Hi, we need a small tethered underwater inspection robot with a gripper. Our first customers are survey crews who check quay walls, intakes and tanks and now wait weeks for a diver. They want live video, and to pick up a dropped tool or a sample. I'd like the first units in their hands this season, then about 40 a year. It's a mid-price professional tool: cost matters, but a leak costs us more.

It works down to 150 m, in fresh water and in the sea, in currents up to half a knot with 150 m of tether out. Two people bring it in a van, so keep it under 25 kg and inside a 950 x 550 x 450 mm case with the tether off. Each handle must take 200 N, and the tether point a 600 N snatch straight astern. It should stand on deck by itself, float level, and survive bumping along a wall. The camera must look at least 65 degrees up and down, with light wherever it looks, and it must see the gripper. The gripper should take things 60 mm across and lift 1 kg (weight in water), and not let go when the power fails. With empty jaws and no power, the robot should come up by itself.

The surface unit exists already: 300 V DC, 720 W at most, with a stop button, RS-485 and analogue video. We're a small machine shop with lathes, mills and a welder; cut sheet and prints we can order. There's no money for moulds, and one person assembles and repairs these, so the electronics have to come out on a bench without cutting anything.

**Design reasoning**

## What 150 m and a van ask for

150 m of water is 15 bar outside every dry space. The case and the 25 kg limit decide how much the vehicle may displace, since each litre needs a kilogram to sink it.

The current sets the thrust. At 0.26 m/s the vehicle's full 0.47 x 0.40 m outline drags about 6 N. The tether drags 45 N (150 m x 7.6 mm), of which the vehicle holds about half. That makes 29 N, so two 35 N thrusters ahead are enough.

## Where to put the air, the eyes and the grip

| Choice | Taken | Alternative, and why it loses |
|---|---|---|
| Hull | 140 mm pressure tube with foam in a flooded 200 mm shell | A 200 mm pressure tube of the same 536 mm length displaces 16.8 litres, against about 14.3 for tube, foam and shell. The extra 2.5 kg of ballast uses up the 25 kg in sea trim, and the vertical thrusters could not be sunk into its sides |
| Vertical thrust | Two thrusters sunk into the shell's sides | One on the centreline would cut the pressure tube in two |
| View | A sealed head that tilts with camera and lamps | A camera tilting behind a fixed dome needs no moving seal, but its lamps stay behind |
| Gripper drive | Screw and push rod | Jaws geared straight to a motor need a brake to hold without power |

The vertical thrusters' axes pass 92.5 mm from the hull's centre. Their 40 mm necks leave 2.5 mm to the tube, of which the saddle's floor takes 1.5. They lean 14 degrees and together give 2 x 35 x cos 14° = 68 N of lift.

## A tube that does not buckle

The tube is 6061-T6, 3 mm thick. Hoop stress is 1.5 x 70 / 3 = 35 MPa, so buckling decides. Over 476 mm between its end spigots it buckles at roughly 40 bar. A 2 mm wall would go at about 15 bar, the working depth itself.

The front lid is a 12 mm plate. As a plain, simply supported disc it sees 1.24 x 1.5 x 85² / 12² = 93 MPa; twice that at its wire and belt holes, 187 MPa, is still below the yield of 276. Tube, lid and bulkhead have two O-rings at each joint, with the radial screws on the wet side of them.

## Four drives behind shaft seals

Each thruster has a bought 24 V, 120 W brushless gearmotor in a 48 mm can, an 8 mm stainless shaft and a 110 mm propeller. The sea pushes the shaft in with 50 mm² x 1.5 MPa = 75 N. With 35 N of thrust, one of the two 688 bearings must take 110 N, which ends at a circlip in the housing. Two spring-loaded lip seals enclose an oil room.

The propeller has 5 mm of radial clearance in its guard, and about 2.6 mm at the feet of the guard's rear spokes. The guard's front spokes are 2 mm thick and 8 mm deep, on edge. For a 190 N axial bump shared by all four, 190 / 4 x 47 mm / 21.3 mm³ gives about 105 MPa. A blow at one spoke's end could bring up to four times that, past yield; its share must be worked out, and the spokes thickened if need be.

## Tilting the head through a wet gap

The jaw tips lie about 60 degrees below the tilt axis, so the head turns 76 degrees each way. It hangs on two 12 mm trunnions between yokes on the lid, each sealed by two O-rings in its yoke. Sea pressure pushes both trunnions outward equally and cancels. One carries a belt pulley, the other the wires.

The load is seal drag at depth. The gearmotor offers 1 N·m, with 2 at peak. On a 24-tooth, 3 mm pulley, 1 N·m pulls the belt with 87 N.

## A gripper that holds without power

A 1 kg load needs 10 / (2 x 0.3) = 17 N at each jaw if friction is 0.3. A 600 N pull on the rod gives about 20 N at the tips when nearly shut and 33 N when open, before losses. A Tr8 x 1.5 screw at 30% efficiency needs 0.48 N·m for that; the motor gives 0.5 continuously and 1 intermittently. At that efficiency the screw cannot be driven backwards. The sea adds 170 N on the 12 mm rod, in the closing direction.

## What each piece is made of

Forty a year without moulds means turning, milling, cut sheet and printing.

| Pieces | Material | Process, and what it asks |
|---|---|---|
| Ring, tube, lid, bulkhead, cans, yokes, head, gripper body, jaws | 6061-T6, hard surfaces by anodising | Turned or milled; seal bores open to one side |
| Midbody, wings, gussets, rails, lugs | 5052-H32 | Laser-cut, rolled, welded, powder coated; 0.25 mm a side where parts slide in later |
| Shafts, trunnions, push rod, couplings, keel | Stainless 316 | Turned or milled |
| Jaw links | Phosphor bronze | Laser-cut, reamed |
| Cheeks, hull bands | HDPE | Milled; turned from pipe |
| Skid plates, 20 mm | HDPE | Routed |
| Guards, ducts, propellers | PA12 | Powder printed |
| Floats | Rigid foam, 200 kg/m³ | Routed from slab, 30 or 40 mm thick |

Motors, bearings, seals, glass, camera, lamps, sensors, underwater connectors and the 300 to 24 V converter are bought.

## Cables in, heat out

The 800 W converter sits on the rear bulkhead, which has water behind it. The thruster leads run under the hull to four sockets in a chin box. The gripper has its own socket in the front ring. The tether's pull goes through a shackle and an eye bolt into the bulkhead, and a slack loop spares the plug.

## Building it, and getting back in

1. Weld and coat the midbody; build thrusters, head and gripper as units.
2. Join head, lid, ring, chin box and board tray, and wire them in the open.
3. Slide on the tube, plug in the rear bulkhead, and test under vacuum through the vent plug.
4. Slide on front band, foam and midbody. Only then screw the rear bulkhead to the tube, as the foam would not pass the screws' heads. Add rear band, tail cap, cheeks and thrusters.
5. Bolt on skid and gripper, then trim in a pool.

For repair, the tail cap comes off and the rear bulkhead is unplugged. The leads at the nose, the front band's seven screws and three tube screws, reached through holes in that band, are undone. Ring and tray then draw out forward.

## Check against the brief

- **150 m:** met by calculation for tube and lid; ring, bulkhead, chin box, yokes, head, thrusters, gripper and all seals are to be pressure tested.
- **Case:** met. About 830 mm from jaws to eye bolt, 474 wide, 400 high.
- **Under 25 kg:** met on paper. The first estimate was 20 kg; the sum with foam and ballast is 21.8 in fresh water and 22.4 with the sea's trim plates. To be weighed.
- **Half a knot:** met by estimate, 29 N of 70. A full knot across the whole tether would need about 115 N, which it lacks.
- **Handle, 200 N:** met in the annealed 12 mm bar, at 200 x 101 / 4 / 170 mm³ = 30 MPa against a yield of about 55. The welds and the 2 mm shell under the front feet are to be tested.
- **Tether, 600 N astern:** met; 30 MPa in the M6 eye bolt's shank and 0.318 x 600 x 8 / 12.3 = 124 MPa in its ring, against 205 for 316, and 200 N, or 23 MPa, on each of the three screws between tube and ring.
- **Stands alone; bumps:** the first is met, on two skid plates, 176 mm over their outer faces, with the weight about 90 mm behind the front of their flat soles. Bumps are to be tested.
- **View, 65 degrees:** met at 76, which takes in the jaws, with one lamp above the camera and one below. Seal drag is to be tested.
- **60 mm objects:** met; the tips open to just over 70 mm.
- **1 kg:** the grip, 20 N before losses against 17, is close to its limit on thin, smooth things. It may need the drive's 900 N peak, which gives 30 N, and is to be tested. The load also tips the nose down about 23 degrees: 4.2 N·m against 7.7 from the hull and 2.2 from the low-hung load. The buyer must say if crews can work so.
- **Holds without power:** met by the screw.
- **Level in both waters:** met by estimate; steel plates on two studs trim weight and pitch. Under thrust it is weaker. The vertical pair stands 44 mm aft of the weight, so 68 N of heave pitches it about 23 degrees. The controller is set down to ramp heave, and to ease it at 10 degrees of pitch.
- **Rises when dead:** not shown yet. 22.0 litres less 21.8 kg leaves about 2 N, provided that clip-on floats, not in the model yet, carry the tether's 30 g a metre. A 1% error would erase it. Foam and hull shrink a little at depth: work that out, take off trim plates to suit, and test it there. With 1 kg still locked in the jaws it sinks and must be hauled up.
- **300 V, 720 W:** missed with everything at full current. (4 x 6.2 + 2) A x 24 V = 643 W; a 90% converter and 34 W lost in the tether make that about 750 W, so the controller must share power. RS-485 and video have a pair each, and the stop button cuts the 300 V.
- **No moulds, bench repair:** met.
- **Sea water:** zinc anodes guard pressure hull and gripper; their life, and the thrusters and head without one, are to be worked out.
- **This season, then 40 a year:** open until lead times and the one assembler's hours are known.
- **Cost:** not costed; parts and shop hours must be priced before release.

design.py (build123d, millimetres) builds the pieces and their assembly, and ends with product, the parts list, where each made piece names the folder of its shop programs. Its other words: bodies: what moves as one, the first standing still; joins: how the copies of a body hold; joints: a tree, each at 0 in the pose drawn; stops: copies that meet at the end of a range; loops: pins that close a linkage; couples: gears, screws, belts and cables; order: each copy with the way it comes from, and how far; show: about six seconds of the product at work; yearly: how many are made in a year; spec: the ratings, loads, sizes and flows of such a product; drives: what moves each axis; tools: tool points with their payload; balances: it walks, flies, swims or balances; unit: two parts of one bought reducer or screw; harnesses: wires and cables with their ends, holds and runs, cut to length. Part 1 of 4:

FILE: design.py
"""Small inspection ROV: four thrusters, a tilting camera head and a two-jaw gripper on a truss skid."""

from collections import defaultdict
from math import acos, cos, hypot, radians, sin, sqrt, tan

from build123d import *

# The nose points to -y and port is +x. Stations (_Y) count aft from the nose seam, heights (_Z) from the hull's axis.

# Hull
AXIS_HEIGHT = 272
HULL_R = 100
RING_END_Y, MID_Y, MID_END_Y, TAIL_Y, STERN_Y = 57, 154, 475, 558, 618
BAND_BORE_R, BAND_SEAT_R, BAND_SEAT, BAND_SPIGOT_R, BAND_SPIGOT = 94, 93.85, 10, 97.8, 12
SHELL = 2
LID_SCREW_Y, LID_SCREW_ANGLES = 4.5, [22.5 + 45 * k for k in range(-4, 4)]
BAND_SCREW_Y, BAND_SCREW_ANGLES = 61.5, [45 * k for k in range(-3, 4)]
BAND_GROWTH = 0.8  # room for the bands to lengthen in the sun
SHELL_SCREW_ANGLES, SHELL_SCREW_YS = (165, 195), (MID_Y + 6, MID_END_Y - 6)
INSERT, INSERT_HOLE, INSERT_FLANGE = (5.68, 4), 5.6, (8, 1)  # knurled nuts, pressed into the bands from inside
BAND_VENT_Y, BAND_VENT_ANGLES = 69, (76, -76)
TAIL_SHOULDER, TAIL_END_R, TAIL_ROUND, TAIL_WALL, TAIL_MOUTH_R = 20, 85, 20, 3, 50
EDGE, SUNK, WASHER, LOCK_WASHER = 0.5, 0.25, 1.6, {3: 0.4, 4: 0.5}

# Pressure hull, for 15 bar; the tube buckles at about 42
TUBE_R, TUBE_BORE_R, SPIGOT, SPIGOT_BORE_R, STERN_BORE_R, END_WALL = 70, 67, 30, 56, 54, 12
TUBE_Y, TUBE_END_Y = RING_END_Y + BAND_SEAT, STERN_Y - TAIL_WALL - END_WALL
TUBE_SEALS, TUBE_SCREW_AT, TUBE_SCREW_ANGLES = (16.5, 24.5), 6, [60 * k for k in range(6)]
DRAWER_SCREW_ANGLES = (150, 180, 210)  # reached through the front band: with the stern unplugged, ring and tray draw out forward
TUBE_MOUTH, LID_MOUTH, RAMP = (68, 9.5), (92.8, 7.5), 20  # radius and length of the reliefs in which the free O-rings pass the screw holes
PRY_ANGLES, PRY_NOTCH, PRY_GROOVE = (165, 345), (11, 2), (3.5, 2.5)  # for a blade: notches in the tube's ends, a groove under the lid's ledges
LID_R, LID_LENGTH, LID_BORE_R, LID_SEALS = 92, 26, 85, (13, 20)
RING_BORE_R, RING_FLOOR_Y, RING_RECESS_R, RING_RECESS_YS = 88, 56, 95, (31, 49)
LEDGE_R, LEDGE_X, LEDGE = 90, 70, 11
TAIL_SCREW_R, TAIL_SCREW_ANGLES = 58, (30, 90, 150, 210, 270, 330)
STERN_PORT_Z, EARTH_AT = 33, (-40, 26)
PLAY = 0.025  # a side, off each spigot; twice that off the pressure hull's
ANODISED_PLAY = 0.04  # a side, where a wet fit keeps its hard anodising
WELD_PLAY = 0.25  # a side, where a piece slides into a welded and powder-coated seat
SEAL_GROOVES = {1.5: (1.25, 2), 2.5: (2, 3.4), 3.5: (2.75, 4.8)}  # cord: depth, width
FACE_GROOVE_DEPTH, FACE_GROOVE = 1.15, 2

# Belly pad and chin box
PAD_Y, PAD_Z, FACET_ANGLE, FACET_R, FACET_RISE, PAD_BLEND = 11, -101, 145, 105.5, 13, 9
FACET_PORT, FACET_VENT = (32, 11), (49, 4)  # station, offset down the facet
CHIN_WIDTH, CHIN_Y, CHIN_HEIGHT, CHIN_CORNER = 82, -11, 21, 8
CHIN_ROOM, CHIN_ROOM_Y, CHIN_ROOM_CORNER, CHIN_LAND, CHIN_HEEL = (68, 24, 17.5), 34, 3.5, 1.5, 1
CHIN_SCREWS, CHIN_SEAT, CHIN_POCKET, CHIN_POCKET_Y = [(x, y) for x in (-21, 21) for y in (15.5, 52.5)], 14.5, (74, 12), 4
CHIN_COVER, CHIN_COVER_INSET, CHIN_COVER_SCREWS = 1.5, 1.5, ((-28, -5.5), (0, -5.5), (28, -5.5), (0, 51))
SOCKET_XS, SOCKET_DROP, WIRE_WAY_XS = (31.5, 10.5, -10.5, -31.5), 11, (27, 9, -9, -27)  # a spanner passes between the sockets

# Nose and head; the head's heights count forward from the tilt axis
SLOT_HALF = 30
CHEEK_SCREW_X, CHEEK_SCREW_Z, CHEEK_SEAT_Y = 38.5, 15, -85
RIM_SCREW_Y, RIM_SCREW_ANGLES, RIM_SEAT_R = -6, (67.5, 112.5), 96.5
TILT_Y, TILT_POSE, TILT_RANGE = -52, 5, 76
HEAD_WIDTH, HEAD_HEIGHT, HEAD_CORNER = 48, 124, 17
HEAD_JOINT, FACE_THICK, FLANGE_THICK = 41, 11, 7
BARREL, BARREL_BACK, HEAD_ROOM, HEAD_ROOM_DEPTH = (36, 52, 5), 16, (18, 44, 5.5), 48
LAMP_AT = 38.5
LAMP = dict(bore=28, seal=30, pane=36, clear=30, circle=41, bezel=45)
LENS = dict(bore=18, seal=21, pane=27, clear=23, circle=32, bezel=36)
PORTS = ((LAMP, LAMP_AT), (LENS, 0), (LAMP, -LAMP_AT))
PANE, BEZEL = 5, 6.5
GASKET, GASKET_FITTED, REFLECTOR_SEAT, REFLECTOR_LEDGE = 0.5, 0.4, 5, 1
GALLERY_WIDTH, GALLERY_DEPTH, HEAD_SEAL_WIDTH = 29, 4, 32
HEAD_SCREWS = [(i * x, j * y) for x, y in ((20.7, 30), (15, 52.5)) for i in (-1, 1) for j in (-1, 1)]
STAR_SCREW_X, STAR_THICK, CAMERA_SCREW_X = 8, 1.6, 11.8

# Tilt drive
TRUNNION_D, TRUNNION_BORE, TRUNNION_FLANGE, TRUNNION_CIRCLE, TRUNNION_SPIGOT = 12, 7, (27, 4), 21, 7
YOKE_X, YOKE_THICK, YOKE_HALF, YOKE_FOOT, YOKE_NOSE, YOKE_CORNER = 30.5, 34, 22, 28, 18, 6
END_PLAY = 0.6  # a side; at 15 bar the lid dishes and leans each yoke in by 0.3
YOKE_BORE, BUSH_D, BUSH_LENGTH, BUSH_FLANGE = 12.3, 15, 3.5, (19, 1.5)
TRUNNION_SEAL_XS = (14.5, 35.7, 38.7)
BELT_WAY_X, BELT_WAY, BELT_WAY_DEPTH, HEAD_WIRE_WAY, YOKE_SCREW_Z, YOKE_SEAL = 46.5, (16, 28, 6.2), 52, 20, 19.5, (26, 22)
YOKE_WAY = (31, 12.4)  # the belt's slot in a yoke; it leaves the bore whole round both of the trunnion's O-rings
PLUG_D, PLUG_THREAD, PLUG_LENGTH = 29, 28, 9.5
BELT_PITCH, BELT_LENGTH, BELT_WIDTH, BELT_BACK, PULLEY_TEETH = 3, 246, 9, 1.2, 24  # GT3; it pulls 87 N rated and 175 N at peak
PULLEY_X, PULLEY_WIDTH, PULLEY_D, PULLEY_BORE, PULLEY_HUB = 41.5, 10, 22.2, 8, (16, 8)
BELT_CENTRES = (BELT_LENGTH - PULLEY_TEETH * BELT_PITCH) / 2
TILT_MOTOR_X, TILT_GEARBOX_D, TILT_PILOT, TILT_CIRCLE = 35.5, 32, 16, 26
TILT_MOTOR_STEPS = ((TILT_GEARBOX_D, 39), (24.4, 31), (21, 8))  # gearbox, motor, encoder
BRACKET, BRACKET_HALF, BRACKET_TOP, BRACKET_EAR, BRACKET_SCREW_Z = 12, 28, 29, 4, 32.5
MOTOR_PLATE, PLATE_SCREW_Z, TAKE_UP = (34, 58, 3), 22.5, (-3, 1)  # the plate slides in slots to fit and to tension the belt
SHEET, GROMMET, GROMMET_SQUEEZE = 2, (2.7, 4), 0.4

# Thrusters; lengths count toward the propeller
CAN_R, CAN_BORE_R, NECK_R, NOSE_R = 24, 18, 20, 15.5
CAP_HEIGHT, CAP_RIM, CAP_SPIGOT, CAP_CIRCLE, CAP_SEAT = 26, 10, 7, 42, 8.5
CAP_PIN_CIRCLE, CAP_PIN_FLOOR = 29, 12.5
DRIVE_CAN, LIFT_CAN, NECK_FROM, NECK_TO = 147, 131, 37, 100
GLAND_AT, GLAND_SEAT_R, TEST_PLUG_AT, TEST_SEAT_R = 14, 22.3, 12, 23.3
DRIVE_PLUGS, LIFT_PLUGS = (180,), (105, -105)
MOTOR_FACE, MOTOR_WALL, MOTOR_CIRCLE, MOTOR_PILOT, MOTOR_LENGTH = 35, 4, 19, 14, 64
NOSE_LAND, NOSE_THREAD, NOSE_SPIGOT, NOSE_FLANGE = 27, 26, 14, 8
SEAL_BOSS_D, SEAL_FLOOR, LIP_SEAL, OIL_ROOM = 18, 11.5, (14, 4), 4  # the room between the two seals is filled with silicone oil
SEAL_BOSS_END = SEAL_FLOOR + 2 * LIP_SEAL[1] + OIL_ROOM
BEARING_D, BEARING_WIDTH, BEARING_SEAT, BEARINGS_AT = 16, 5, 8.006, (-10, 4)  # 688 ball bearings on k5 seats
CONE_END, CONE_TIP_R, CONE_CIRCLE, CONE_SEAT, TIP_THREAD, TIP = 26, 10, 25, 4, 14, 8
COLLAR_D, COLLAR = 26, 23
SHAFT_D, SHAFT_WAY, TANG, COUPLING_D, COUPLING, COUPLING_SLOT = 8, 8.6, 4, 12, 16, 6
TRACK_D, CHROME = 7.93, 0.025  # 7.98 over the chrome (8 f7), so that a bearing slides to its seat clear of the seals' track
PROP_AT, PROP_HUB, PROP_R, PROP_PIN, PROP_STUD = 36, (18, 16), 55, 2, 12
PROP_SEAT, SHAFT_CONE = 7, 2  # the lips pass clear over thread and cross hole, and ride up a cone
BLADE = ((5.5, 4.4, 4.8, 5.6), (20, 13, 5.3, 3.8), (38, 21.5, 5.6, 2.6), (57, 26.5, 5.6, 1.8))  # radius, half width, half rise, thickness
BLADE_FILLET = 1
GUARD_R, GUARD_BORE_R, GUARD, DUCT, DUCT_FLARE = 63, 60, 30, 51, 3
FOOT_R, FOOT_WIDTH, FOOT_LENGTH, FOOT_SCREW, SPOKE, SPIDER = 60.2, 15, 13, (4.5, 9.5), 3, 2.5
FRONT_SPOKES, REAR_SPOKES = (0, 90, 180, 270), (0, 120, 240)
FRONT_HUB, REAR_HUB, SPIDER_KNEE, SPIDER_CONE = 22, (5, 11), 10, 15
VANE, VANE_DEPTH, VANE_FOOT, VANE_FILLET = 2, 8, 5, 2.1  # the front spokes stand on edge, and bear 190 N along the axis on a guard's rim
DUCT_SEAM = 2
DRIVE_X, DRIVE_Y, DRIVE_Z = 173, 262, -3
GLAND_ANGLE, SPOKE_ANGLE, BLADE_ANGLE, DUCT_SPOKE_ANGLE = 220, 23, 80, 169
DUCT_TWIST = -9
LIFT_Y, LIFT_CANT, LIFT_OFFSET, LIFT_RISE = 323, 14, 92.5, 82

# Midbody fittings
SLOT_WIDTH, SLOT_ANGLES, ELBOW_NOTCH = 64, (25, 135), (14, 54)
BELLY_ANGLE, BELLY_YS = 14, (185, 385)
HANDLE_D, HANDLE_ANGLE, HANDLE_Y, HANDLE_SPAN, HANDLE_RISE, HANDLE_BEND = 12, 29, 183, 101, 28, 18
HANDLE_FOOT, HANDLE_SEAT = (21, 5), HANDLE_D + 0.1
DOUBLER, DOUBLER_ANGLE, DOUBLER_YS = 4, 40, (263, 297)
SADDLE_AT, SADDLE_LENGTH, SADDLE_BACK, SADDLE_TOP = 52, 48, 21.5, 7
STRAP_AT, STRAP, STRAP_WRAP, STRAP_GAP, STRAP_SCREW_X, STRAP_SCREWS = 38, 1.5, 55, 0.4, 27.5, (6, 24, 42)
WING_YS, WING_WIDTH, WING_X, WING, WING_SCREW_X, WING_SCREWS = (261, 372), 27, 140, 4, 127, (7, 20)
GUSSET_X, GUSSET_Z = 119, -19
CRADLE_X, CRADLE, CRADLE_LIP, CLIP_YS, CLIP_WIDTH, CLIP_BAND = 122, 6, 10, (305, 362), 9, 0.6
CRADLE_SHOE = (16, 2.5)
RAIL, RAIL_WEB_Z, RAIL_TAB_Z, RAIL_ENDS, RAIL_HOLES = 4, -85, -99, (56, 24), (-36, -22)

# Skid
SKID_X, SKID_THICK, SKID_ROUND, WINDOW_CORNER = 68, 20, 6, 4.5
LUG_YS, LUG_Z, LUG_TOP_Z, LUG_HALF = (121, 205, 410, 494), -88, -77, 13
TOP_Z, SILL_Z, LINTEL_Z = -103, -249, -122
BAR_YS, BAR_Z, BAR_D, BAR_STUD = (72, 302, 440), -191, 18, 33
BAR_SQUARE, BAR_SQUARE_CORNER = 12, 2.1  # keys the front and the rear bar in the plates
LOW_BAR, LOW_BAR_D = (186, -260), 14
LOW_BAR_SPIGOT, LOW_BAR_END = 11, SKID_X + SKID_THICK + 0.3
SKID_NOSE = ((182, -AXIS_HEIGHT, 40), (110, -247, 120), (47, -192, 30), (80, -121, 45), (98, TOP_Z, 8))
SKID_WAIST = ((236, TOP_Z, 15), (265, -126, 12), (271, -142, 5), (303, -142, 8), (339, SILL_Z, 6), (397, SILL_Z, 6))
SKID_HEEL = ((527, TOP_Z - 6, 12), (527, -232, 45), (484, -AXIS_HEIGHT, 40))
SKID_WINDOWS = (
    ((92, -138), (105, LINTEL_Z), (149, LINTEL_Z), (149, -222)),
    ((85, -150), (78, -172), (92, -208), (147, -243)),
    ((163, -114), (254, SILL_Z), (163, SILL_Z)),
    ((187, LINTEL_Z), (230, LINTEL_Z), (255, -142), (255, -223)),
    ((269, -158), (293, -158), (300, -179), (269, -179)),
    ((269, -203), (308, -203), (324, SILL_Z), (269, SILL_Z)),
    ((411, -110), (449, -179), (411, -179)),
    ((411, -203), (462, -203), (486, SILL_Z), (411, SILL_Z)),
    ((435, LINTEL_Z), (462, LINTEL_Z), (509, -213), (496, -235)),
    ((478, LINTEL_Z), (511, LINTEL_Z - 2), (511, -186)),
)
LUG, LUG_XS, LUG_WIDTH, LUG_DROP, LUG_LEAD = 4, (-56, -42, 38, 52), 17, 36, 5
TAB_XS, TAB = (-44, 44), (14, 12, 3)

# Gripper; lengths count forward from its rear face
GRIP_Y, GRIP_Z, GRIP_DROOP, GRIP_ROLL = 65, -221, 3, 24
HOLDER_R, HOLDER_LENGTH, HOLDER_FLOOR, HOLDER_SLIT, GRIP_CLIPS = 20, 53, 5, (4, 40), (33, 47)
HOLDER_SCREWS, HOLDER_SEAT = ((-9, 5), (9, 5)), 3
TONGUE, TONGUE_RISE, TONGUE_BOLTS, TONGUE_HOLE, LUG_HOLE = (10, 16, 37), 11, (19, 35), 5.1, 5.3  # on slack bolts it droops 1.4 degrees
CENTRE_LUG_X, TONGUE_LEAD = TONGUE[0] / 2 + WELD_PLAY, 0.8
GRIP_TUBE_R, GRIP_BORE, GRIP_CAP, GRIP_CAP_SPIGOT, GRIP_TUBE_END = 18, 29, 3, 12, 88
GRIP_CAP_SCREW, GRIP_CAP_SEAL, GRIP_GLAND_DROP, GRIP_CAP_ROOM, GRIP_MOUTH = 7, 12, 6, (23, 4.5), (15, 6)
GRIP_GLAND, GRIP_TEST_RISE, GRIP_TEST_WELL = (9, 14), 8, (11.5, 6.2)  # the gland's stud and body; the test plug lies sunk under the holder's floor
GRIP_LAND, GRIP_THREAD, GRIP_SPIGOT, GRIP_BARREL_R, GRIP_BEAD = 31, 30, 14, 15.5, (18.5, 3)
CARRIER_AT, CARRIER, CARRIER_THREAD, CARRIER_PILOT, CARRIER_WEB, THRUST = 72, 30, 25, (26, 7.5), 4, (14, 4)
GRIP_MOTOR_LENGTH = 51
ROD_AT, ROD_HEAD, ROD_D, ROD_TIP_D, ROD_SEALS, ROD_PIN_AT, NUT_THREAD = 112, (18, 16), 12, 9, (136.5, 141), 152, 14
BUFFER = 1.5  # a rubber ring ends the opening stroke
SCREW_COLLAR, THRUST_NUT = (13, 1.5), (6, 13, 4)  # the screw's own collar takes the opening thrust, a nut on its shoulder the closing one
SCREW_SHOULDER = -CARRIER_WEB - THRUST[1] - 2 * PLAY
CLEVIS_AT, CLEVIS_FLANGE, CLEVIS_SOCKET, CLEVIS_SIZE, CLEVIS_NOSE = 139, (35, 8), (24, 7), (36, 21, 42), (10, 4)
CLEVIS_SCREW_ANGLES, CLEVIS_SCREW_AT = (90, 210, 330), 3.8
PIVOT_X, PIVOT_AT, SLEEVE_D, JAW_THICK = 14.5, 164, 5, 12
CLEVIS_GAP = JAW_THICK + 0.2
SLEEVE_LENGTH = CLEVIS_GAP - 2 * ANODISED_PLAY  # it slides in between the anodised cheeks, and its screw draws them onto it
JAW_BUSH_D, GRIP_ANODE_AT = 7, 15.5
LEVER, LINK_WIDTH, LINK_THICK, PIN_D, PIN_SEAT, PIN_SLIP = (-9, -1), 6.4, 2, 3, 2.98, 3.05
JAW_BITE = ((-6.5, 25, 6), (6.7, 62, 10), (4, 86, 1))
JAW_BACK = ((8.5, 84, 3), (21, 58, 48), (19, 18, 110), (12, -10, 9), (-4, -10, 5), (-14, -1, 3.5), (-0.3, 15, 5))
JAW_WINDOW = ((-1, 25), (13, 10), (16, 50), (8, 50))
JAW_FORK_AT, JAW_FORK, TOOTH_PITCH, TOOTH_R, TOOTH_DEPTH = 57, 6, 2.8, 1.6, 0.4
JAW_RAMP, JAW_ROOM = 24, 0.3
JAW_SHUT, JAW_OPEN = 19.5, 12.5
LINK_CENTRES = hypot(PIVOT_X + LEVER[0], PIVOT_AT + LEVER[1] - ROD_PIN_AT)

# Electronics
TRAY_Y, TRAY_LENGTH, TRAY_Z, TRAY_HALF, TRAY_END, TRAY_FLANGE = TUBE_Y + SPIGOT, 464, -13, 56, 22, 13
TRAY_SCREW_X, TRAY_TAB_XS, TRAY_TAB_Z, TRAY_RING = 60, (52, 64.5), 6, (66.5, 53, 6)
BOARD, BOARD_Y, BOARD_CORNER, SPACER = (96, 170, 1.6), 445, 3, 8
BOARD_HOLES = [(x, y) for x in (-43, 43) for y in (-80, 0, 80)]
DRIVE_SOCKET_XS, POWER_X, LINK_X, DATA_X, TUBE_LEAK_X = (-31.5, -10.5, 10.5, 31.5), -20, 26, -10, 6
THRUSTER_AMPS, GRIPPER_AMPS, LINK_AMPS = 6.2, 1, 2  # at rated torque
LINK_NETS, DATA_NETS = "+24VC GND PWM1 PWM2 PWM3 PWM4 GND", "RS_COM RS_A RS_B VID_P VID_N"
CONTROL_SOCKETS = {  # JST series, place and nets
    "head": ("XH", -29.5, "LED_A LED_K +12V GND VIDEO VGND"),
    "tilt": ("PH", -12.5, "TILT_A TILT_B +3V3 GND ENC_A ENC_B"),
    "depth": ("PH", 1, "+3V3 GND SCL SDA"),
    "leak": ("PH", 10.5, "LEAK GND"),
    "compass": ("PH", 21, "+3V3 GND IMU_TX IMU_RX IMU_RESET"),
    "gripper": ("XH", 33, "GRIP_A GRIP_B"),
}
TIE_XS, TIES_ABOVE_YS, TIES_BELOW_YS = {"head": -30, "tilt": -17, "depth": -6, "leak": 5, "gripper": 40}, (115, 210, 305), (126, 200, 286)
COMPASS_AT, COMPASS_SCREW, CONVERTER_SCREWS = (22, 230), 20, [(x, z) for x in (-44, 44) for z in (-13, 13)]
PROBE, PROBE_SCREW = (16, 8, 3), (5.5, 1.5)
LEAK_Z, TUBE_LEAK_Z = -80, -62  # a probe in the ring, and one on the tube's floor by the converter

# Trim: 21.8 kg in 22.0 litres. It floats level in fresh water, its weight 36 mm below its buoyancy and 44 ahead of the lift thrusters;
# the sea takes six more plates fore and four aft
FLOAT, FLOAT_Y, FLOAT_PLAY, BAND_FLOAT_R, SHELL_FLOAT_R, TAIL_FLOAT_R = 30, 77.5, 0.3, 93.5, 97.2, 90.4
FLOAT_ANGLE, CROWN_ANGLE = 162, 24  # from the top; the shell screws' inserts stand in the gap below and keep the floats from turning
CHEEK_FLOAT, CHEEK_FLOAT_R, CHEEK_FLOAT_XS, CHEEK_FLOAT_Z, CHEEK_FLOAT_SQUEEZE = 40, 87, (33.5, 69), 31.5, 0.05  # pushed in above and below each yoke
FORE_FLOATS, AFT_FLOATS = 3 * ["Band"] + 3 * ["Shell"] + ["Band"], 3 * ["Crown"] + 2 * ["Shell"] + 3 * ["Band"] + 2 * ["Tail"]
KEEL, KEEL_SLOPE, KEEL_SEAT, KEEL_SCREW_X = (118, 16, 132), 14, 7, 15  # length, thickness and width; it trails from the rear crossbar
TRIM_PLATES, TRIM_PLATE, TRIM_D, TRIM_STUD, TRIM_FLAT = (6, 3), 4, 48, (8, 62), 1  # fore and aft; each stud takes thirteen

# Connectors and tether
SOCKET_FLANGE, GLAND_TAIL, ELBOW_TAIL = 5, 29, 14
PORT_FLANGE, PORT_FLATS = 16.5, 14  # M10 x 1 ports
# A thruster's gland is aimed and then locked by its nut, which seals to the can by a face O-ring and to the gland's plain neck by a radial one: the thread stays dry
GLAND_STUD, GLAND_NECK_D, GLAND_NECK, GLAND_SEAL_AT, GLAND_KNEE = 5, 12, (4.2, 9.3), 6.2, 13
GLAND_NUT, GLAND_NUT_THREAD, GLAND_FLANGE, GLAND_FLATS, GLAND_SPOT = 8.6, 3.5, 18, 15, 18.5
THRUSTER_PLUG_STEPS, TETHER_PLUG_STEPS = ((-13, 11), (11, 8), (9, 5)), ((22, 18), (16, 14), (11, 10))
GRIPPER_PLUG_STEPS = ((13, 3), (-14, 10), (14, 17), (9, 2), (-11, 7), (8, 6))
EYE_AT, TETHER_GRIP, GRIP_BRANCH, TETHER_WAY = 12.5, 125, 22, (50, 95, -106)
EYE_RING, GRIP_EYE, SHACKLE, SHACKLE_WIDTH, SHACKLE_PIN_AT = (8, 2.5), (7, 2.5), 4, 8, 14
SHACKLE_AT = EYE_RING[0] - EYE_RING[1] + SHACKLE_WIDTH / 2
TETHER_AT = SHACKLE_AT + SHACKLE_PIN_AT + GRIP_EYE[0] - GRIP_EYE[1] - SHACKLE / 2
HULL_ANODE, GRIP_ANODE = (24, 10, 5, 5.5), (12, 6, 4, 4)  # body and stud
DRIVE_LEAD = ((120, 235, -72), (101, 212, -99), (93, 182, -102), (72, 163, -97), (42, 140, -106))
LIFT_LEAD = ((84, 359, 10), (74, 357, -42), (38, 345, -76), (12, 300, -92), (10.5, 200, -110))
GRIPPER_TAIL, GRIPPER_TIE = ((4, 104, -230), (22, 116, -230), (36, 98, -226)), (22.7, 0, 14)
GRIPPER_LEAD = ((31, 24, -216), (44, 8, -213), (62, 24, -214), (82, 34, -216), (108, 34, -211), (106, 34, -184), (90, 32, -159))
TETHER_TAIL = ((28, 670, -181), (67, 708, -262), (51, 750, -258), (21, 742, -125), (2, 710, -2))
TETHER_LEAD = ((85, 805, -232), (132, 876, -264), (223, 902, -268))

PITCH = {2: 0.4, 2.5: 0.45, 3: 0.5, 4: 0.7, 5: 0.8, 6: 1, 8: 1.25}  # ISO metric coarse
SIDES = (1, -1)  # port, starboard
RISING, SINKING = (Align.CENTER, Align.CENTER, Align.MIN), (Align.CENTER, Align.CENTER, Align.MAX)
FORE, AFT, DOWN = Rot(90, 0, 0), Rot(-90, 0, 0), Rot(180, 0, 0)
ABEAM = Location(Plane.YZ)  # x aft, y up, z to port
CUT = Mode.SUBTRACT


# ---------------------------------------------------------------- features

def outline(*corners, on=Plane.XY):
    """A closed sketch through corners (u, v); a third size rounds the corner, or chamfers it if negative."""
    points, turns = [Vector(c[:2]) for c in corners], []
    for k, (corner, point) in enumerate(zip(corners, points)):
        size = corner[2] if len(corner) > 2 else 0
        back, ahead = (points[k - 1] - point).normalized(), (points[(k + 1) % len(points)] - point).normalized()
        half = acos(max(-1, back.dot(ahead))) / 2
        reach = size / tan(half) if size > 0 else -size
        crown = [point + (back + ahead).normalized() * (size / sin(half) - size)] if size > 0 else []
        turns.append([point + back * reach, *crown, point + ahead * reach] if size else [point])
    with BuildSketch(on) as sketch:
        with BuildLine():
            for before, turn in zip(turns[-1:] + turns, turns):
                Line(before[-1], turn[0])
                if len(turn) > 1:
                    (ThreePointArc if len(turn) == 3 else Line)(*turn)
        make_face()
    return sketch.sketch


def turned(*corners, axis=Axis.Z, mode=Mode.ADD):
    """Revolves a half section of corners (radius, length)."""
    revolve(outline(*corners, on=Plane.XZ if axis == Axis.Z else Plane.XY), axis, mode=mode)


def disc(d, start, end, mode=Mode.ADD):
    with Locations((0, 0, start)):
        Cylinder(d / 2, end - start, align=RISING, mode=mode)


def hexagon(flats, start, end, mode=Mode.ADD):
    with BuildSketch(Plane.XY.offset(start)) as sketch:
        RegularPolygon(flats / 2, 6, major_radius=False)
    extrude(sketch.sketch, end - start, mode=mode)


def groove(inner, outer, start, end, axis=Axis.Z):
    turned((inner / 2, start), (outer / 2, start), (outer / 2, end), (inner / 2, end), axis=axis, mode=CUT)


def seal_groove(bore, at, cord=1.5, axis=Axis.Z):
    """The groove of an O-ring on a spigot that enters this bore."""
    depth, width = SEAL_GROOVES[cord]
    groove(bore - 2 * depth, bore, at - width / 2, at + width / 2, axis)


def mouth(bore_r, relief_r, length):
    """Corners (radius, depth) of a bore's relieved mouth and of the ramp that squeezes its O-rings."""
    return [(relief_r, 0, -0.3), (relief_r, length), (bore_r, length + (relief_r - bore_r) / tan(radians(RAMP)))]


def relief(thread, start):
    """The undercut that ends a thread of 1 mm pitch."""
    groove(thread - 1.5, thread, start, start + 2)


def face_groove(width, height, corner, on):
    """The groove of a face O-ring, by its inner outline."""
    with BuildSketch(on) as sketch:
        for grow, mode in ((FACE_GROOVE, Mode.ADD), (0, CUT)):
            if width == height == 2 * corner:
                Circle(corner + grow, mode=mode)
            elif width == 2 * corner:
                SlotOverall(height + 2 * grow, width + 2 * grow, rotation=90, mode=mode)
            else:
                RectangleRounded(width + 2 * grow, height + 2 * grow, corner + grow, mode=mode)
    extrude(sketch.sketch, -FACE_GROOVE_DEPTH, mode=CUT)


def drill(places, d, depth):
    """Holes at places whose z points out of the face."""
    with Locations(*places):
        Cylinder(d / 2, depth, align=SINKING, mode=CUT)


def seat(places, d, height):
    """Counterbores or spot faces that end at the places."""
    with Locations(*places):
        Cylinder(d / 2, height, align=RISING, mode=CUT)


def tap(places, d, depth):
    """Blind threads, with the tap drill's hole and point beneath."""
    core, floor = d - PITCH[d], depth + 2 * PITCH[d]
    with BuildPart() as hole:
        turned((0, 0), (d / 2, 0), (d / 2, -depth), (core / 2, -depth), (core / 2, -floor), (0, -floor - 0.3 * core))
    with Locations(*places):
        add(hole.part, mode=CUT)


def countersink(places, d, depth):
    """Holes for ISO 10642 screws."""
    head, clear = 1.12 * d + SUNK, d / 2 + 0.1
    with BuildPart() as hole:
        turned((0, 0), (head, 0), (clear, clear - head), (clear, -depth), (0, -depth))
    with Locations(*places):
        add(hole.part, mode=CUT)


def lead_in(places, d):
    """A chamfer that eases an O-ring into its bore."""
    with Locations(*places):
        Cone(d / 2 - EDGE, d / 2 + EDGE, 2 * EDGE, align=SINKING, mode=CUT)


def circle(d, count, z, start=0):
    return [Rot(0, 0, start + 360 * k / count) * Pos(d / 2, 0, z) for k in range(count)]


def radial(angles, y, r):
    """Places round the hull; angles count from the top toward port."""
    return [Rot(0, angle, 0) * Pos(0, y, r) for angle in angles]


def around(angles, z, r):
    """Places round a piece's own z axis."""
    return [Rot(0, 0, angle) * Pos(r, 0, z) * Rot(0, 90, 0) for angle in angles]


def across(y):
    """The plane of a station; it faces forward."""
    return Plane.XZ.offset(-y)


def on_hull(offset):
    """The other coordinate of a point on the hull's circle."""
    return sqrt(HULL_R**2 - offset**2)


def on_facet(side, y, offset):
    return Rot(0, side * FACET_ANGLE, 0) * Pos(side * offset, y, FACET_R)


def rod_travel(jaw_angle):
    """How far the rod moves forward when the jaws turn open by this angle."""
    lever = Vector(LEVER).rotate(Axis.Z, -jaw_angle)
    return PIVOT_AT + lever.Y - sqrt(LINK_CENTRES**2 - (PIVOT_X + lever.X) ** 2) - ROD_PIN_AT


ROD_BACK, ROD_OUT = round(rod_travel(-JAW_SHUT), 2), round(rod_travel(JAW_OPEN), 1)


# ---------------------------------------------------------------- pressure hull

def make_front_ring():
    spigot_r, end = TUBE_BORE_R - 2 * PLAY, TUBE_Y + SPIGOT
    step_r, step = TUBE_MOUTH[0] - 2 * PLAY, TUBE_Y + TUBE_MOUTH[1] - EDGE
    shoulder = on_facet(1, 0, -FACET_RISE).position
    keel_x = (FACET_R - PAD_Z * cos(radians(FACET_ANGLE))) / sin(radians(FACET_ANGLE))
    with BuildPart() as ring:
        with BuildSketch(across(RING_END_Y)) as belly:
            Circle(HULL_R)
            add(outline((shoulder.X, 0), (shoulder.X, shoulder.Z, 2), (keel_x, PAD_Z), (-keel_x, PAD_Z), (-shoulder.X, shoulder.Z, 2), (-shoulder.X, 0)))
            fillet([v for v in belly.vertices() if abs(v.Y + on_hull(shoulder.X)) < 0.01], PAD_BLEND)
        extrude(amount=RING_END_Y - PAD_Y)
        turned((0, 0), (HULL_R, 0, -EDGE), (HULL_R, PAD_Y), (0, PAD_Y), axis=Axis.Y)
        turned((0, RING_END_Y), (BAND_SEAT_R, RING_END_Y), (BAND_SEAT_R, TUBE_Y, -1), (step_r, TUBE_Y), (step_r, step, -EDGE), (spigot_r, step),
               (spigot_r, end, -1), (0, end), axis=Axis.Y)
        turned((0, -1), (HULL_R, -1), (HULL_R, 0), *mouth(LID_R, *LID_MOUTH), (LID_R, LID_LENGTH), (RING_BORE_R, LID_LENGTH), (RING_BORE_R, RING_FLOOR_Y, 1),
               (SPIGOT_BORE_R, RING_FLOOR_Y, -10), (SPIGOT_BORE_R, end), (0, end), axis=Axis.Y, mode=CUT)
        groove(2 * RING_BORE_R, 2 * RING_RECESS_R, *RING_RECESS_YS, Axis.Y)  # lightens the bow
        for at in TUBE_SEALS:
            seal_groove(2 * TUBE_BORE_R, TUBE_Y + at, 3.5, Axis.Y)
        drill(radial(LID_SCREW_ANGLES, LID_SCREW_Y, HULL_R), 3.4, 10)
        tap(radial(BAND_SCREW_ANGLES, BAND_SCREW_Y, BAND_SEAT_R), 3, 7)
        tap(radial(DRAWER_SCREW_ANGLES, TUBE_Y + TUBE_SCREW_AT, step_r), 4, 7)
        tap([Pos(side * TRAY_SCREW_X, end, 0) * AFT for side in SIDES], 3, 7)
        tap([Pos(x, y, PAD_Z) * DOWN for x, y in CHIN_SCREWS], 3, 6.5)
        drill([Pos(x, CHIN_ROOM_Y, PAD_Z) * DOWN for x in WIRE_WAY_XS], 11, 22)
        drill([on_facet(side, *FACET_PORT) for side in SIDES] + [on_facet(1, *FACET_VENT)], 10, 22)  # M10 x 1
    return ring.part


def make_front_lid():
    rim, step_r, step = LID_R - 2 * PLAY, LID_MOUTH[0] - 2 * PLAY, LID_MOUTH[1] - EDGE
    with BuildPart() as lid:
        turned((0, 0), (step_r, 0, -EDGE), (step_r, step, -EDGE), (rim, step), (rim, LID_LENGTH, -1), (LID_BORE_R, LID_LENGTH, -EDGE),
               (LID_BORE_R, END_WALL, 3), (0, END_WALL), axis=Axis.Y)
        with BuildSketch(across(0)):  # ledges for the cheeks' rim screws
            Circle(LEDGE_R)
            Rectangle(2 * LEDGE_X, 2 * HULL_R, mode=CUT)
        extrude(amount=LEDGE)
        groove(2 * (LEDGE_R - PRY_GROOVE[0]), 2 * LEDGE_R, -PRY_GROOVE[1], 0, Axis.Y)
        for at in LID_SEALS:
            seal_groove(2 * LID_R, at, 2.5, Axis.Y)
        tap(radial(LID_SCREW_ANGLES, LID_SCREW_Y, step_r), 3, 10)
        with BuildSketch(across(END_WALL)):
            with Locations((BELT_WAY_X, 0)):
                RectangleRounded(*BELT_WAY)
        extrude(amount=END_WALL, mode=CUT)
        drill([Pos(-BELT_WAY_X, 0, 0) * FORE], HEAD_WIRE_WAY, END_WALL)
        for side in SIDES:
            tap(radial([side * a for a in RIM_SCREW_ANGLES], RIM_SCREW_Y, LEDGE_R), 3, 7)
            drill([Pos(side * BELT_WAY_X, 0, k * YOKE_SCREW_Z) * FORE for k in SIDES], 4.5, END_WALL)
        tap([motor_bracket_place() * p for p in bracket_screws(0)], 3, 7)
    return lid.part


def make_pressure_tube():
    length, fore = TUBE_END_Y - TUBE_Y, mouth(TUBE_BORE_R, *TUBE_MOUTH)
    aft = [(r, length - y, *edge) for r, y, *edge in fore]
    with BuildPart() as tube:
        turned(*fore[::-1], (TUBE_R, 0), (TUBE_R, length), *aft, axis=Axis.Y)
        drill(radial(DRAWER_SCREW_ANGLES, TUBE_SCREW_AT, TUBE_R) + radial(TUBE_SCREW_ANGLES, length - TUBE_SCREW_AT, TUBE_R), 4.5, 7)
        with BuildSketch(*[Plane(p) for y in (0, length) for p in radial(PRY_ANGLES, y, TUBE_R)]):
            SlotOverall(PRY_NOTCH[0], 2 * PRY_NOTCH[1])
        extrude(amount=TUBE_BORE_R - TUBE_R, mode=CUT)
    return tube.part


def earth_point():
    return Pos(EARTH_AT[0], 0, EARTH_AT[1]) * FORE


def make_rear_bulkhead():
    spigot_r, step_r, step = TUBE_BORE_R - 2 * PLAY, TUBE_MOUTH[0] - 2 * PLAY, EDGE - TUBE_MOUTH[1]
    with BuildPart() as bulkhead:
        turned((0, 0), (STERN_BORE_R, 0, 1), (STERN_BORE_R, -SPIGOT, -EDGE), (spigot_r, -SPIGOT, -1), (spigot_r, step), (step_r, step, -EDGE),
               (step_r, 0), (TUBE_R, 0), (TUBE_R, END_WALL, -1.5), (0, END_WALL), axis=Axis.Y)
        for at in TUBE_SEALS:
            seal_groove(2 * TUBE_BORE_R, -at, 3.5, Axis.Y)
        tap(radial(TUBE_SCREW_ANGLES, -TUBE_SCREW_AT, step_r), 4, 7)
        tap([p * AFT for p in radial(TAIL_SCREW_ANGLES, END_WALL, TAIL_SCREW_R)], 4, 8.5)
        tap([Pos(0, END_WALL, -TAIL_SCREW_R) * AFT], 6, 8)
        tap([Pos(0, END_WALL, -STERN_PORT_Z) * AFT], 5, 7)
        tap([Pos(x, 0, z) * FORE for x, z in CONVERTER_SCREWS], 3, 7)
        tap([earth_point()], 4, 6)
        drill([Pos(0, END_WALL, STERN_PORT_Z) * AFT], 16, END_WALL)  # M16 x 1.5
    return bulkhead.part


def chin_plan(inset=0):
    half, front, back = CHIN_WIDTH / 2 - inset, CHIN_Y + inset, RING_END_Y - inset
    return outline((-half, front, CHIN_CORNER - inset), (half, front, CHIN_CORNER - inset), (half, back, CHIN_HEEL), (-half, back, CHIN_HEEL))


def chin_screws():
    return [Pos(x, y, -CHIN_SEAT) * DOWN for x, y in CHIN_SCREWS]


def make_chin_box():
    width, length, depth = CHIN_ROOM
    with BuildPart() as box:
        extrude(chin_plan(), -CHIN_HEIGHT)
        top = Plane((0, CHIN_ROOM_Y, 0), (1, 0, 0), (0, 0, 1))
        with BuildSketch(top):
            RectangleRounded(width, length, CHIN_ROOM_CORNER)
        extrude(amount=-depth, mode=CUT)
        face_groove(width + 2 * CHIN_LAND, length + 2 * CHIN_LAND, CHIN_ROOM_CORNER + CHIN_LAND, top)
        with BuildSketch(Plane.XY.offset(-CHIN_HEIGHT)):  # lightens the bow
            with Locations((0, CHIN_POCKET_Y)):
                SlotOverall(*CHIN_POCKET)
        extrude(amount=depth, mode=CUT)
        drill(chin_screws(), 3.4, CHIN_SEAT)
        seat(chin_screws(), 6.5, CHIN_HEIGHT - CHIN_SEAT)
        tap([Pos(x, y, -CHIN_HEIGHT) * DOWN for x, y in CHIN_COVER_SCREWS], 3, 5.5)
        drill([Pos(x, RING_END_Y, -SOCKET_DROP) * AFT for x in SOCKET_XS], 10, 9)  # M10 x 1
        drill([Pos(x, RING_END_Y, -SOCKET_DROP) * AFT for x in SOCKET_XS], 9, RING_END_Y - CHIN_ROOM_Y)
    return box.part


def make_chin_cover():
    with BuildPart() as cover:
        extrude(chin_plan(CHIN_COVER_INSET), CHIN_COVER)
        drill([Pos(x, y, CHIN_COVER) for x, y in CHIN_COVER_SCREWS], 3.4, CHIN_COVER)
    return cover.part


# ---------------------------------------------------------------- fairings

def cheek_float_section(grow=0):
    inner, outer = CHEEK_FLOAT_XS
    with BuildSketch() as section:
        Circle(CHEEK_FLOAT_R + grow)
        with Locations((inner - grow, CHEEK_FLOAT_Z - grow)):
            Rectangle(outer - inner + 2 * grow, HULL_R, align=Align.MIN, mode=Mode.INTERSECT)
        fillet(section.vertices(), 5.3 + grow)
    return section.sketch


def make_cheek_float():
    with BuildPart() as foam:
        extrude(cheek_float_section(CHEEK_FLOAT_SQUEEZE), CHEEK_FLOAT / 2, both=True)
    return foam.part


def cheek_floats():
    return [Pos(0, -CHEEK_FLOAT / 2 - FLOAT_PLAY, 0) * turn for turn in (FORE, AFT)]


def make_cheek():
    half, foot, nose = YOKE_HALF + 0.5, YOKE_FOOT + 0.5, TILT_Y - YOKE_NOSE
    with BuildPart() as cheek:
        with BuildSketch(Plane.XZ):
            Circle(HULL_R)
            with Locations((SLOT_HALF, 0)):
                Rectangle(HULL_R, HULL_R, align=Align.MIN, mode=Mode.INTERSECT)
        revolve(axis=Axis.X, revolution_arc=180)
        pocket = outline((0, -foot), (0, foot), (nose, half, YOKE_CORNER + 0.3), (nose, -half, YOKE_CORNER + 0.3), on=Plane.YZ)
        extrude(pocket, YOKE_X + YOKE_THICK + 0.5, mode=CUT)  # room for the yoke
        with BuildSketch(across(0)) as recess:  # room for the lid's ledge
            Circle(LEDGE_R + 0.1)
            with Locations((LEDGE_X - 9, 0)):
                Rectangle(HULL_R, 2 * HULL_R, align=(Align.MIN, Align.CENTER), mode=Mode.INTERSECT)
            fillet([v for v in recess.vertices() if abs(v.Y) > 1], 4.2)
        extrude(amount=LEDGE + 0.5, mode=CUT)
        for place in cheek_floats():
            extrude(Pos(0, FLOAT_PLAY / 2, 0) * place * cheek_float_section(), (CHEEK_FLOAT + FLOAT_PLAY) / 2, both=True, mode=CUT)
        screws = cheek_screws() + radial(RIM_SCREW_ANGLES, RIM_SCREW_Y, RIM_SEAT_R)
        drill(screws, 3.4, nose - CHEEK_SEAT_Y)
        seat(screws, 7, 12)
    return cheek.part


def cheek_screws():
    return [Pos(CHEEK_SCREW_X, CHEEK_SEAT_Y, k * CHEEK_SCREW_Z) * FORE for k in SIDES]


def make_front_band():
    length = MID_Y - RING_END_Y
    with BuildPart() as band:
        turned((BAND_BORE_R, 0), (HULL_R, 0, -EDGE), (HULL_R, length), (BAND_SPIGOT_R, length), (BAND_SPIGOT_R, length + BAND_SPIGOT, -1),
               (BAND_BORE_R, length + BAND_SPIGOT), axis=Axis.Y)
        drill(radial(BAND_SCREW_ANGLES, BAND_SCREW_Y - RING_END_Y, HULL_R), 3.4, 8)
        drill(radial(SHELL_SCREW_ANGLES, SHELL_SCREW_YS[0] - RING_END_Y, HULL_R), INSERT_HOLE, 8)
        drill(radial(BAND_VENT_ANGLES, BAND_VENT_Y - RING_END_Y, HULL_R), 3, 8)
        drill(radial(DRAWER_SCREW_ANGLES, BAND_SEAT + TUBE_SCREW_AT, HULL_R), 9, 8)  # for the tube's screws, and to drain
        drill(radial(PRY_ANGLES, BAND_SEAT + PRY_NOTCH[1], HULL_R), 9, 8)  # over the tube's notches, and to vent
    return band.part


def make_rear_band():
    length = TAIL_Y - MID_END_Y - BAND_GROWTH
    with BuildPart() as band:
        turned((BAND_BORE_R, -BAND_SPIGOT), (BAND_SPIGOT_R, -BAND_SPIGOT, -1), (BAND_SPIGOT_R, 0), (HULL_R, 0), (HULL_R, length, -EDGE),
               (BAND_BORE_R, length), axis=Axis.Y)
        drill(radial(SHELL_SCREW_ANGLES, SHELL_SCREW_YS[1] - MID_END_Y, HULL_R), INSERT_HOLE, 8)
    return band.part


def make_tail_cap():
    length, bore = STERN_Y - TAIL_Y, BAND_SEAT_R - TAIL_WALL
    with BuildPart() as cap:
        turned((bore, -BAND_SEAT), (BAND_SEAT_R, -BAND_SEAT, -1), (BAND_SEAT_R, 0), (HULL_R, 0), (HULL_R, TAIL_SHOULDER, 2 * TAIL_ROUND),
               (TAIL_END_R, length, TAIL_ROUND), (TAIL_MOUTH_R, length), (TAIL_MOUTH_R, length - TAIL_WALL),
               (TAIL_END_R - TAIL_WALL, length - TAIL_WALL, TAIL_ROUND - TAIL_WALL), (bore - 2, FLOAT + 8), (bore - 2, FLOAT), (bore, FLOAT), axis=Axis.Y)  # its step shuts the floats in
        drill([p * AFT for p in radial(TAIL_SCREW_ANGLES, length, TAIL_SCREW_R)], 4.5, TAIL_WALL)
        drill([Pos(0, length, -TAIL_SCREW_R) * AFT], 6.6, TAIL_WALL)
    return cap.part


def make_float(r, half_angle):
    with BuildPart() as foam:
        section = outline((TUBE_R + FLOAT_PLAY, 0), (r, 0), (r, FLOAT), (TUBE_R + FLOAT_PLAY, FLOAT), on=Plane(Rot(0, 0, -90 - half_angle) * FORE))
        revolve(section, Axis.Z, 2 * half_angle)
    return foam.part


def make_band_float():
    return make_float(BAND_FLOAT_R, FLOAT_ANGLE)


def make_shell_float():
    return make_float(SHELL_FLOAT_R, FLOAT_ANGLE)


def make_tail_float():
    return make_float(TAIL_FLOAT_R, FLOAT_ANGLE)


def make_crown_float():
    return make_float(BAND_FLOAT_R, CROWN_ANGLE)


def shell_openings():
    """First and last angle and station of each opening in the midbody."""
    front, rear, (top, bottom) = LIFT_Y - SLOT_WIDTH / 2, LIFT_Y + SLOT_WIDTH / 2, SLOT_ANGLES
    port = [(top, DOUBLER_ANGLE, DOUBLER_YS[1], rear), (DOUBLER_ANGLE, bottom, front, rear),
            (top, ELBOW_NOTCH[1], rear, rear + ELBOW_NOTCH[0]), (180 - BELLY_ANGLE, 180, *BELLY_YS)]
    return port + [(-last, -first, start, end) for first, last, start, end in port]


def make_midbody():
    inner, length = HULL_R - SHELL, MID_END_Y - MID_Y
    with BuildPart() as shell:
        turned((inner, 0), (HULL_R, 0), (HULL_R, length), (inner, length), axis=Axis.Y)
        for first, last, start, end in shell_openings():
            wall = outline((inner - 1, start - MID_Y), (HULL_R + 1, start - MID_Y), (HULL_R + 1, end - MID_Y), (inner - 1, end - MID_Y), on=Plane(Rot(0, first - 90, 0)))
            revolve(wall, Axis.Y, last - first, mode=CUT)
        for y in SHELL_SCREW_YS:
            drill(radial(SHELL_SCREW_ANGLES, y - MID_Y, HULL_R), 4.5, 2 * SHELL)
    return shell.part


def make_doubler():  # under both handles' rear feet
    outer, length = HULL_R - SHELL, DOUBLER_YS[1] - DOUBLER_YS[0]
    with BuildPart() as doubler:
        section = outline((outer - DOUBLER, 0), (outer, 0), (outer, length), (outer - DOUBLER, length), on=Plane(Rot(0, 90 - 2 * DOUBLER_ANGLE, 0)))
        revolve(section, Axis.Y, 2 * DOUBLER_ANGLE)
    return doubler.part


def make_handle():
    with BuildPart() as handle:
        with BuildLine(Plane.YZ):
            FilletPolyline((0, 0), (0, HANDLE_RISE), (HANDLE_SPAN, HANDLE_RISE), (HANDLE_SPAN, 0), radius=HANDLE_BEND)
        with BuildSketch():
            Circle(HANDLE_D / 2)
        sweep()
    return handle.part

def make_handle_foot():
    """It blends a handle into the shell, and spreads its pull."""
    (d, height), bore = HANDLE_FOOT, HANDLE_SEAT / 2
    with BuildPart() as foot:
        turned((bore, 0), (d / 2, 0), (d / 2, 0.6), (bore + 1, 1.2, 3.5), (bore + 0.6, height), (bore, height))
    return foot.part


def strap_screws(height):
    return [Pos(side * STRAP_SCREW_X, height, z) * AFT for side in SIDES for z in STRAP_SCREWS]


def make_saddle():
    seat_r = NECK_R + WELD_PLAY
    with BuildPart() as saddle:
        with BuildSketch() as section:
            with Locations((0, SADDLE_TOP)):
                Rectangle(SLOT_WIDTH, SADDLE_TOP + SADDLE_BACK, align=(Align.CENTER, Align.MAX))
            with Locations((0, WELD_PLAY)):  # the can rests on the seat's floor, clear of its sides
                Circle(seat_r, mode=CUT)
                Rectangle(2 * seat_r, seat_r, align=(Align.CENTER, Align.MIN), mode=CUT)
            chamfer([v for v in section.vertices().group_by(Axis.Y)[-1] if abs(v.X) < STRAP_SCREW_X], 1)
        extrude(amount=SADDLE_LENGTH)
        tap(strap_screws(SADDLE_TOP), 3, 7.5)
    return saddle.part


def strap_knee(radius, height):
    """Where the strap's tangent leg meets its flange."""
    return (radius - height * cos(radians(STRAP_WRAP))) / sin(radians(STRAP_WRAP))


def make_strap():
    half, under, over = SLOT_WIDTH / 2, SADDLE_TOP + STRAP_GAP, SADDLE_TOP + STRAP_GAP + STRAP
    outer, slant = NECK_R + STRAP, cos(radians(STRAP_WRAP))
    low, high = strap_knee(NECK_R, under), strap_knee(outer, over)
    with BuildPart() as strap:
        extrude(outline((half, under), (half, over), (high, over, STRAP), (0, outer / slant, outer), (-high, over, STRAP), (-half, over),
                        (-half, under), (-low, under, 2 * STRAP), (0, NECK_R / slant, NECK_R), (low, under, 2 * STRAP)), SADDLE_LENGTH)
        hood = outline((NECK_R, 0), (outer, 0), (outer, STRAP_AT - SADDLE_AT), (NECK_R, STRAP_AT - SADDLE_AT), on=Plane(Rot(0, 0, 90 - STRAP_WRAP) * FORE))
        revolve(hood, Axis.Z, 2 * STRAP_WRAP)
        drill(strap_screws(over), 3.4, STRAP)
    return strap.part


def make_wing():
    with BuildPart() as wing:
        extrude(outline((0, 0), (WING_X - HULL_R, 0, 4), (WING_X - HULL_R, WING_WIDTH, 4), (0, WING_WIDTH)), WING)
        drill([Pos(WING_SCREW_X - HULL_R, y, WING) for y in WING_SCREWS], 4.5, WING)
    return wing.part


def make_gusset():
    top, tip = DRIVE_Z + CRADLE / 2, GUSSET_X - HULL_R
    with BuildPart() as gusset:
        with BuildSketch():
            Polygon((-5, GUSSET_Z - 8), (2, GUSSET_Z + 4.5), (tip, top), (tip - 6, top), (-3, GUSSET_Z + 5.5), align=None)  # its foot flares for the weld
            with Locations((-HULL_R, 0)):
                Circle(HULL_R - PLAY, mode=CUT)
        extrude(amount=WING)
    return gusset.part


def make_cradle():
    """Its origin lies on the thruster's axis."""
    length = WING_YS[1] + WING_WIDTH - WING_YS[0]
    with BuildPart() as cradle:
        with BuildSketch(across(length)):
            Rectangle(DRIVE_X - CRADLE_X, CRADLE, align=(Align.MAX, Align.CENTER))
            Rectangle(CAN_R + CRADLE_SHOE[1], CRADLE_SHOE[0], align=(Align.MAX, Align.CENTER))
            Circle(CAN_R, mode=CUT)
        extrude(amount=length)
        with BuildSketch():
            with Locations([(-CAN_R - CRADLE_LIP - 2, y - WING_YS[0]) for y in CLIP_YS]):
                SlotCenterToCenter(CLIP_WIDTH + 1, 4, rotation=90)
        extrude(amount=CRADLE, both=True, mode=CUT)
        drill([Pos(WING_SCREW_X - DRIVE_X, y + at - WING_YS[0], CRADLE / 2) for y in WING_YS for at in WING_SCREWS], 4.5, CRADLE)
    return cradle.part


def make_hull_rail():
    span, top, web, tab = LUG_YS[1] - LUG_YS[0], -on_hull(SKID_X - RAIL) - LUG_Z, RAIL_WEB_Z - LUG_Z, RAIL_TAB_Z - LUG_Z
    tabs = [corner for y in (0, span) for corner in ((y - LUG_HALF, web, 2), (y - LUG_HALF, tab, 3), (y + LUG_HALF, tab, 3), (y + LUG_HALF, web, 2))]
    with BuildPart() as rail:
        extrude(outline((-RAIL_ENDS[0], top), (-RAIL_ENDS[0], web, 3), *tabs, (span + RAIL_ENDS[1], web, 3), (span + RAIL_ENDS[1], top)), RAIL)
        drill([Pos(y, 0, RAIL) for y in (0, span)], 6.6, RAIL)
        drill([Pos(y, (top + web) / 2, RAIL) for y in RAIL_HOLES], 2.5, RAIL)
    return rail.part


# ---------------------------------------------------------------- skid

def make_skid_plate(rounded=True):
    def lug(y):
        return [(y - LUG_HALF, TOP_Z, WINDOW_CORNER), (y - LUG_HALF, LUG_TOP_Z, SKID_ROUND + EDGE), (y + LUG_HALF, LUG_TOP_Z, SKID_ROUND + EDGE), (y + LUG_HALF, TOP_Z, WINDOW_CORNER)]

    with BuildPart() as plate:
        with BuildSketch():
            add(outline(*SKID_NOSE, *lug(LUG_YS[0]), *lug(LUG_YS[1]), *SKID_WAIST, *lug(LUG_YS[2])[1:], *lug(LUG_YS[3]), *SKID_HEEL))
            for window in SKID_WINDOWS:
                add(outline(*[(*corner, WINDOW_CORNER) for corner in window]), mode=CUT)
        extrude(amount=SKID_THICK)
        if rounded:
            fillet(plate.edges().filter_by(Plane.XY), SKID_ROUND)
        drill([Pos(y, LUG_Z, SKID_THICK) for y in LUG_YS], 6.6, SKID_THICK)
        drill([Pos(BAR_YS[1], BAR_Z, SKID_THICK)], 8.4, SKID_THICK)
        drill([Pos(*LOW_BAR, SKID_THICK)], LOW_BAR_SPIGOT + 0.2, SKID_THICK)
        with BuildSketch():
            with Locations([(y, BAR_Z) for y in BAR_YS[::2]]):
                RectangleRounded(BAR_SQUARE, BAR_SQUARE, BAR_SQUARE_CORNER)
        extrude(amount=SKID_THICK, mode=CUT)
    return plate.part


def make_crossbar():
    end = SKID_X + BAR_STUD
    with BuildPart() as bar:  # an M8 stud at each end
        turned((0, -end), (4, -end, -0.8), (4, -SKID_X), (BAR_D / 2, -SKID_X), (BAR_D / 2, SKID_X), (4, SKID_X), (4, end, -0.8), (0, end))
    return bar.part


def make_tool_bar():
    with BuildPart() as bar:
        add(make_crossbar())
        with BuildSketch():
            RectangleRounded(BAR_SQUARE - 0.1, BAR_SQUARE - 0.1, BAR_SQUARE_CORNER)
        extrude(amount=SKID_X + SKID_THICK, both=True)
    return bar.part


def make_low_bar():
    end, r, spigot = LOW_BAR_END, LOW_BAR_D / 2, LOW_BAR_SPIGOT / 2
    with BuildPart() as bar:  # its spigots pass the plates, so that the screws tighten on steel
        turned((0, -end), (spigot, -end), (spigot, -SKID_X), (r, -SKID_X), (r, SKID_X), (spigot, SKID_X), (spigot, end), (0, end))
        shoulders = [Pos(0, 0, SKID_X), Pos(0, 0, -SKID_X) * DOWN]
        seat(shoulders, 8.2, end - SKID_X)
        tap(shoulders, 8, 12)
        trim_seat(fore_trim_seat())
    return bar.part


def trim_seat(place):
    """A flat and a thread on a bar, for a stack of trim plates"""
    with Locations(place):
        Box(BAR_D, TRIM_D + 2, TRIM_FLAT, align=RISING, mode=CUT)
    tap([place], 6, TRIM_STUD[0])


def fore_trim_seat():
    return Pos(0, LOW_BAR_D / 2 - TRIM_FLAT, 0) * AFT


def keel_seat():
    return Rot(0, 0, -KEEL_SLOPE) * Pos(KEEL_SEAT, 0, 0)


def aft_trim_seat():
    return Rot(0, 0, -KEEL_SLOPE) * Pos(0, TRIM_FLAT - BAR_D / 2, 0) * FORE


def keel_screws(ahead):
    return [Pos(-ahead, 0, side * KEEL_SCREW_X) * Rot(0, -90, 0) for side in SIDES]


def make_keel_bar():
    screws = [keel_seat() * p for p in keel_screws(2 * KEEL_SEAT)]
    with BuildPart() as bar:
        add(make_tool_bar())
        with Locations(keel_seat()):
            Box(BAR_D, BAR_D, KEEL[2] + 1, align=(Align.MIN, Align.CENTER, Align.CENTER), mode=CUT)
        seat(screws, 11, BAR_D)
        drill(screws, 6.6, BAR_D)
        trim_seat(aft_trim_seat())
    return bar.part


def make_keel_weight():
    with BuildPart() as keel:
        Box(*KEEL, align=(Align.MIN, Align.CENTER, Align.CENTER))
        fillet(keel.edges().filter_by(Axis.Y).group_by(Axis.X)[-1], 8)
        tap(keel_screws(0), 6, 13)
    return keel.part


def make_trim_plate():
    with BuildPart() as plate:
        disc(TRIM_D, 0, TRIM_PLATE)
        disc(6.6, 0, TRIM_PLATE, CUT)
    return plate.part


def make_tool_lug():
    half = LUG_WIDTH / 2
    with BuildPart() as lug:
        with BuildSketch():
            add(outline((0, 0), (LUG_LEAD - half, -5), (LUG_LEAD - half, -LUG_DROP, 7), (LUG_LEAD + half, -LUG_DROP, 7), (LUG_LEAD + half, 0, 4)))
            Circle(BAR_D / 2, mode=CUT)
            with Locations((LUG_LEAD, 12 - LUG_DROP)):
                SlotOverall(14, 5.5, rotation=90, mode=CUT)
        extrude(amount=LUG)
    return lug.part


def make_centre_lug():
    bolts = [(GRIP * p).position - Vector(0, BAR_YS[0], AXIS_HEIGHT + BAR_Z) for p in tongue_bolts()]
    low, end, high = bolts[0].Z - 7, bolts[1].Y + 7.5, bolts[1].Z + 7
    with BuildPart() as lug:
        with BuildSketch():
            add(outline((-1, 0), (-1, low, 5), (end, low, 7), (end, high, 6), (BAR_D / 2, 5), (5, 5)))
            Circle(BAR_D / 2, mode=CUT)
        extrude(amount=LUG)
        drill([Pos(bolt.Y, bolt.Z, LUG) for bolt in bolts], LUG_HOLE, LUG)
    return lug.part


def make_tie_tab():
    half, length = TAB[0] / 2, TAB[1]
    with BuildPart() as tab:
        with BuildSketch():
            add(outline((-half, 0), (half, 0), (half, length, 2), (-half, length, 2)))
            with Locations((0, length / 2)):
                SlotOverall(8, 3.5, mode=CUT)
        extrude(amount=TAB[2])
    return tab.part


# ---------------------------------------------------------------- camera head

def trunnion_seat(side):
    return Rot(0, side * 90, 0) * Pos(0, 0, BARREL[0] / 2)
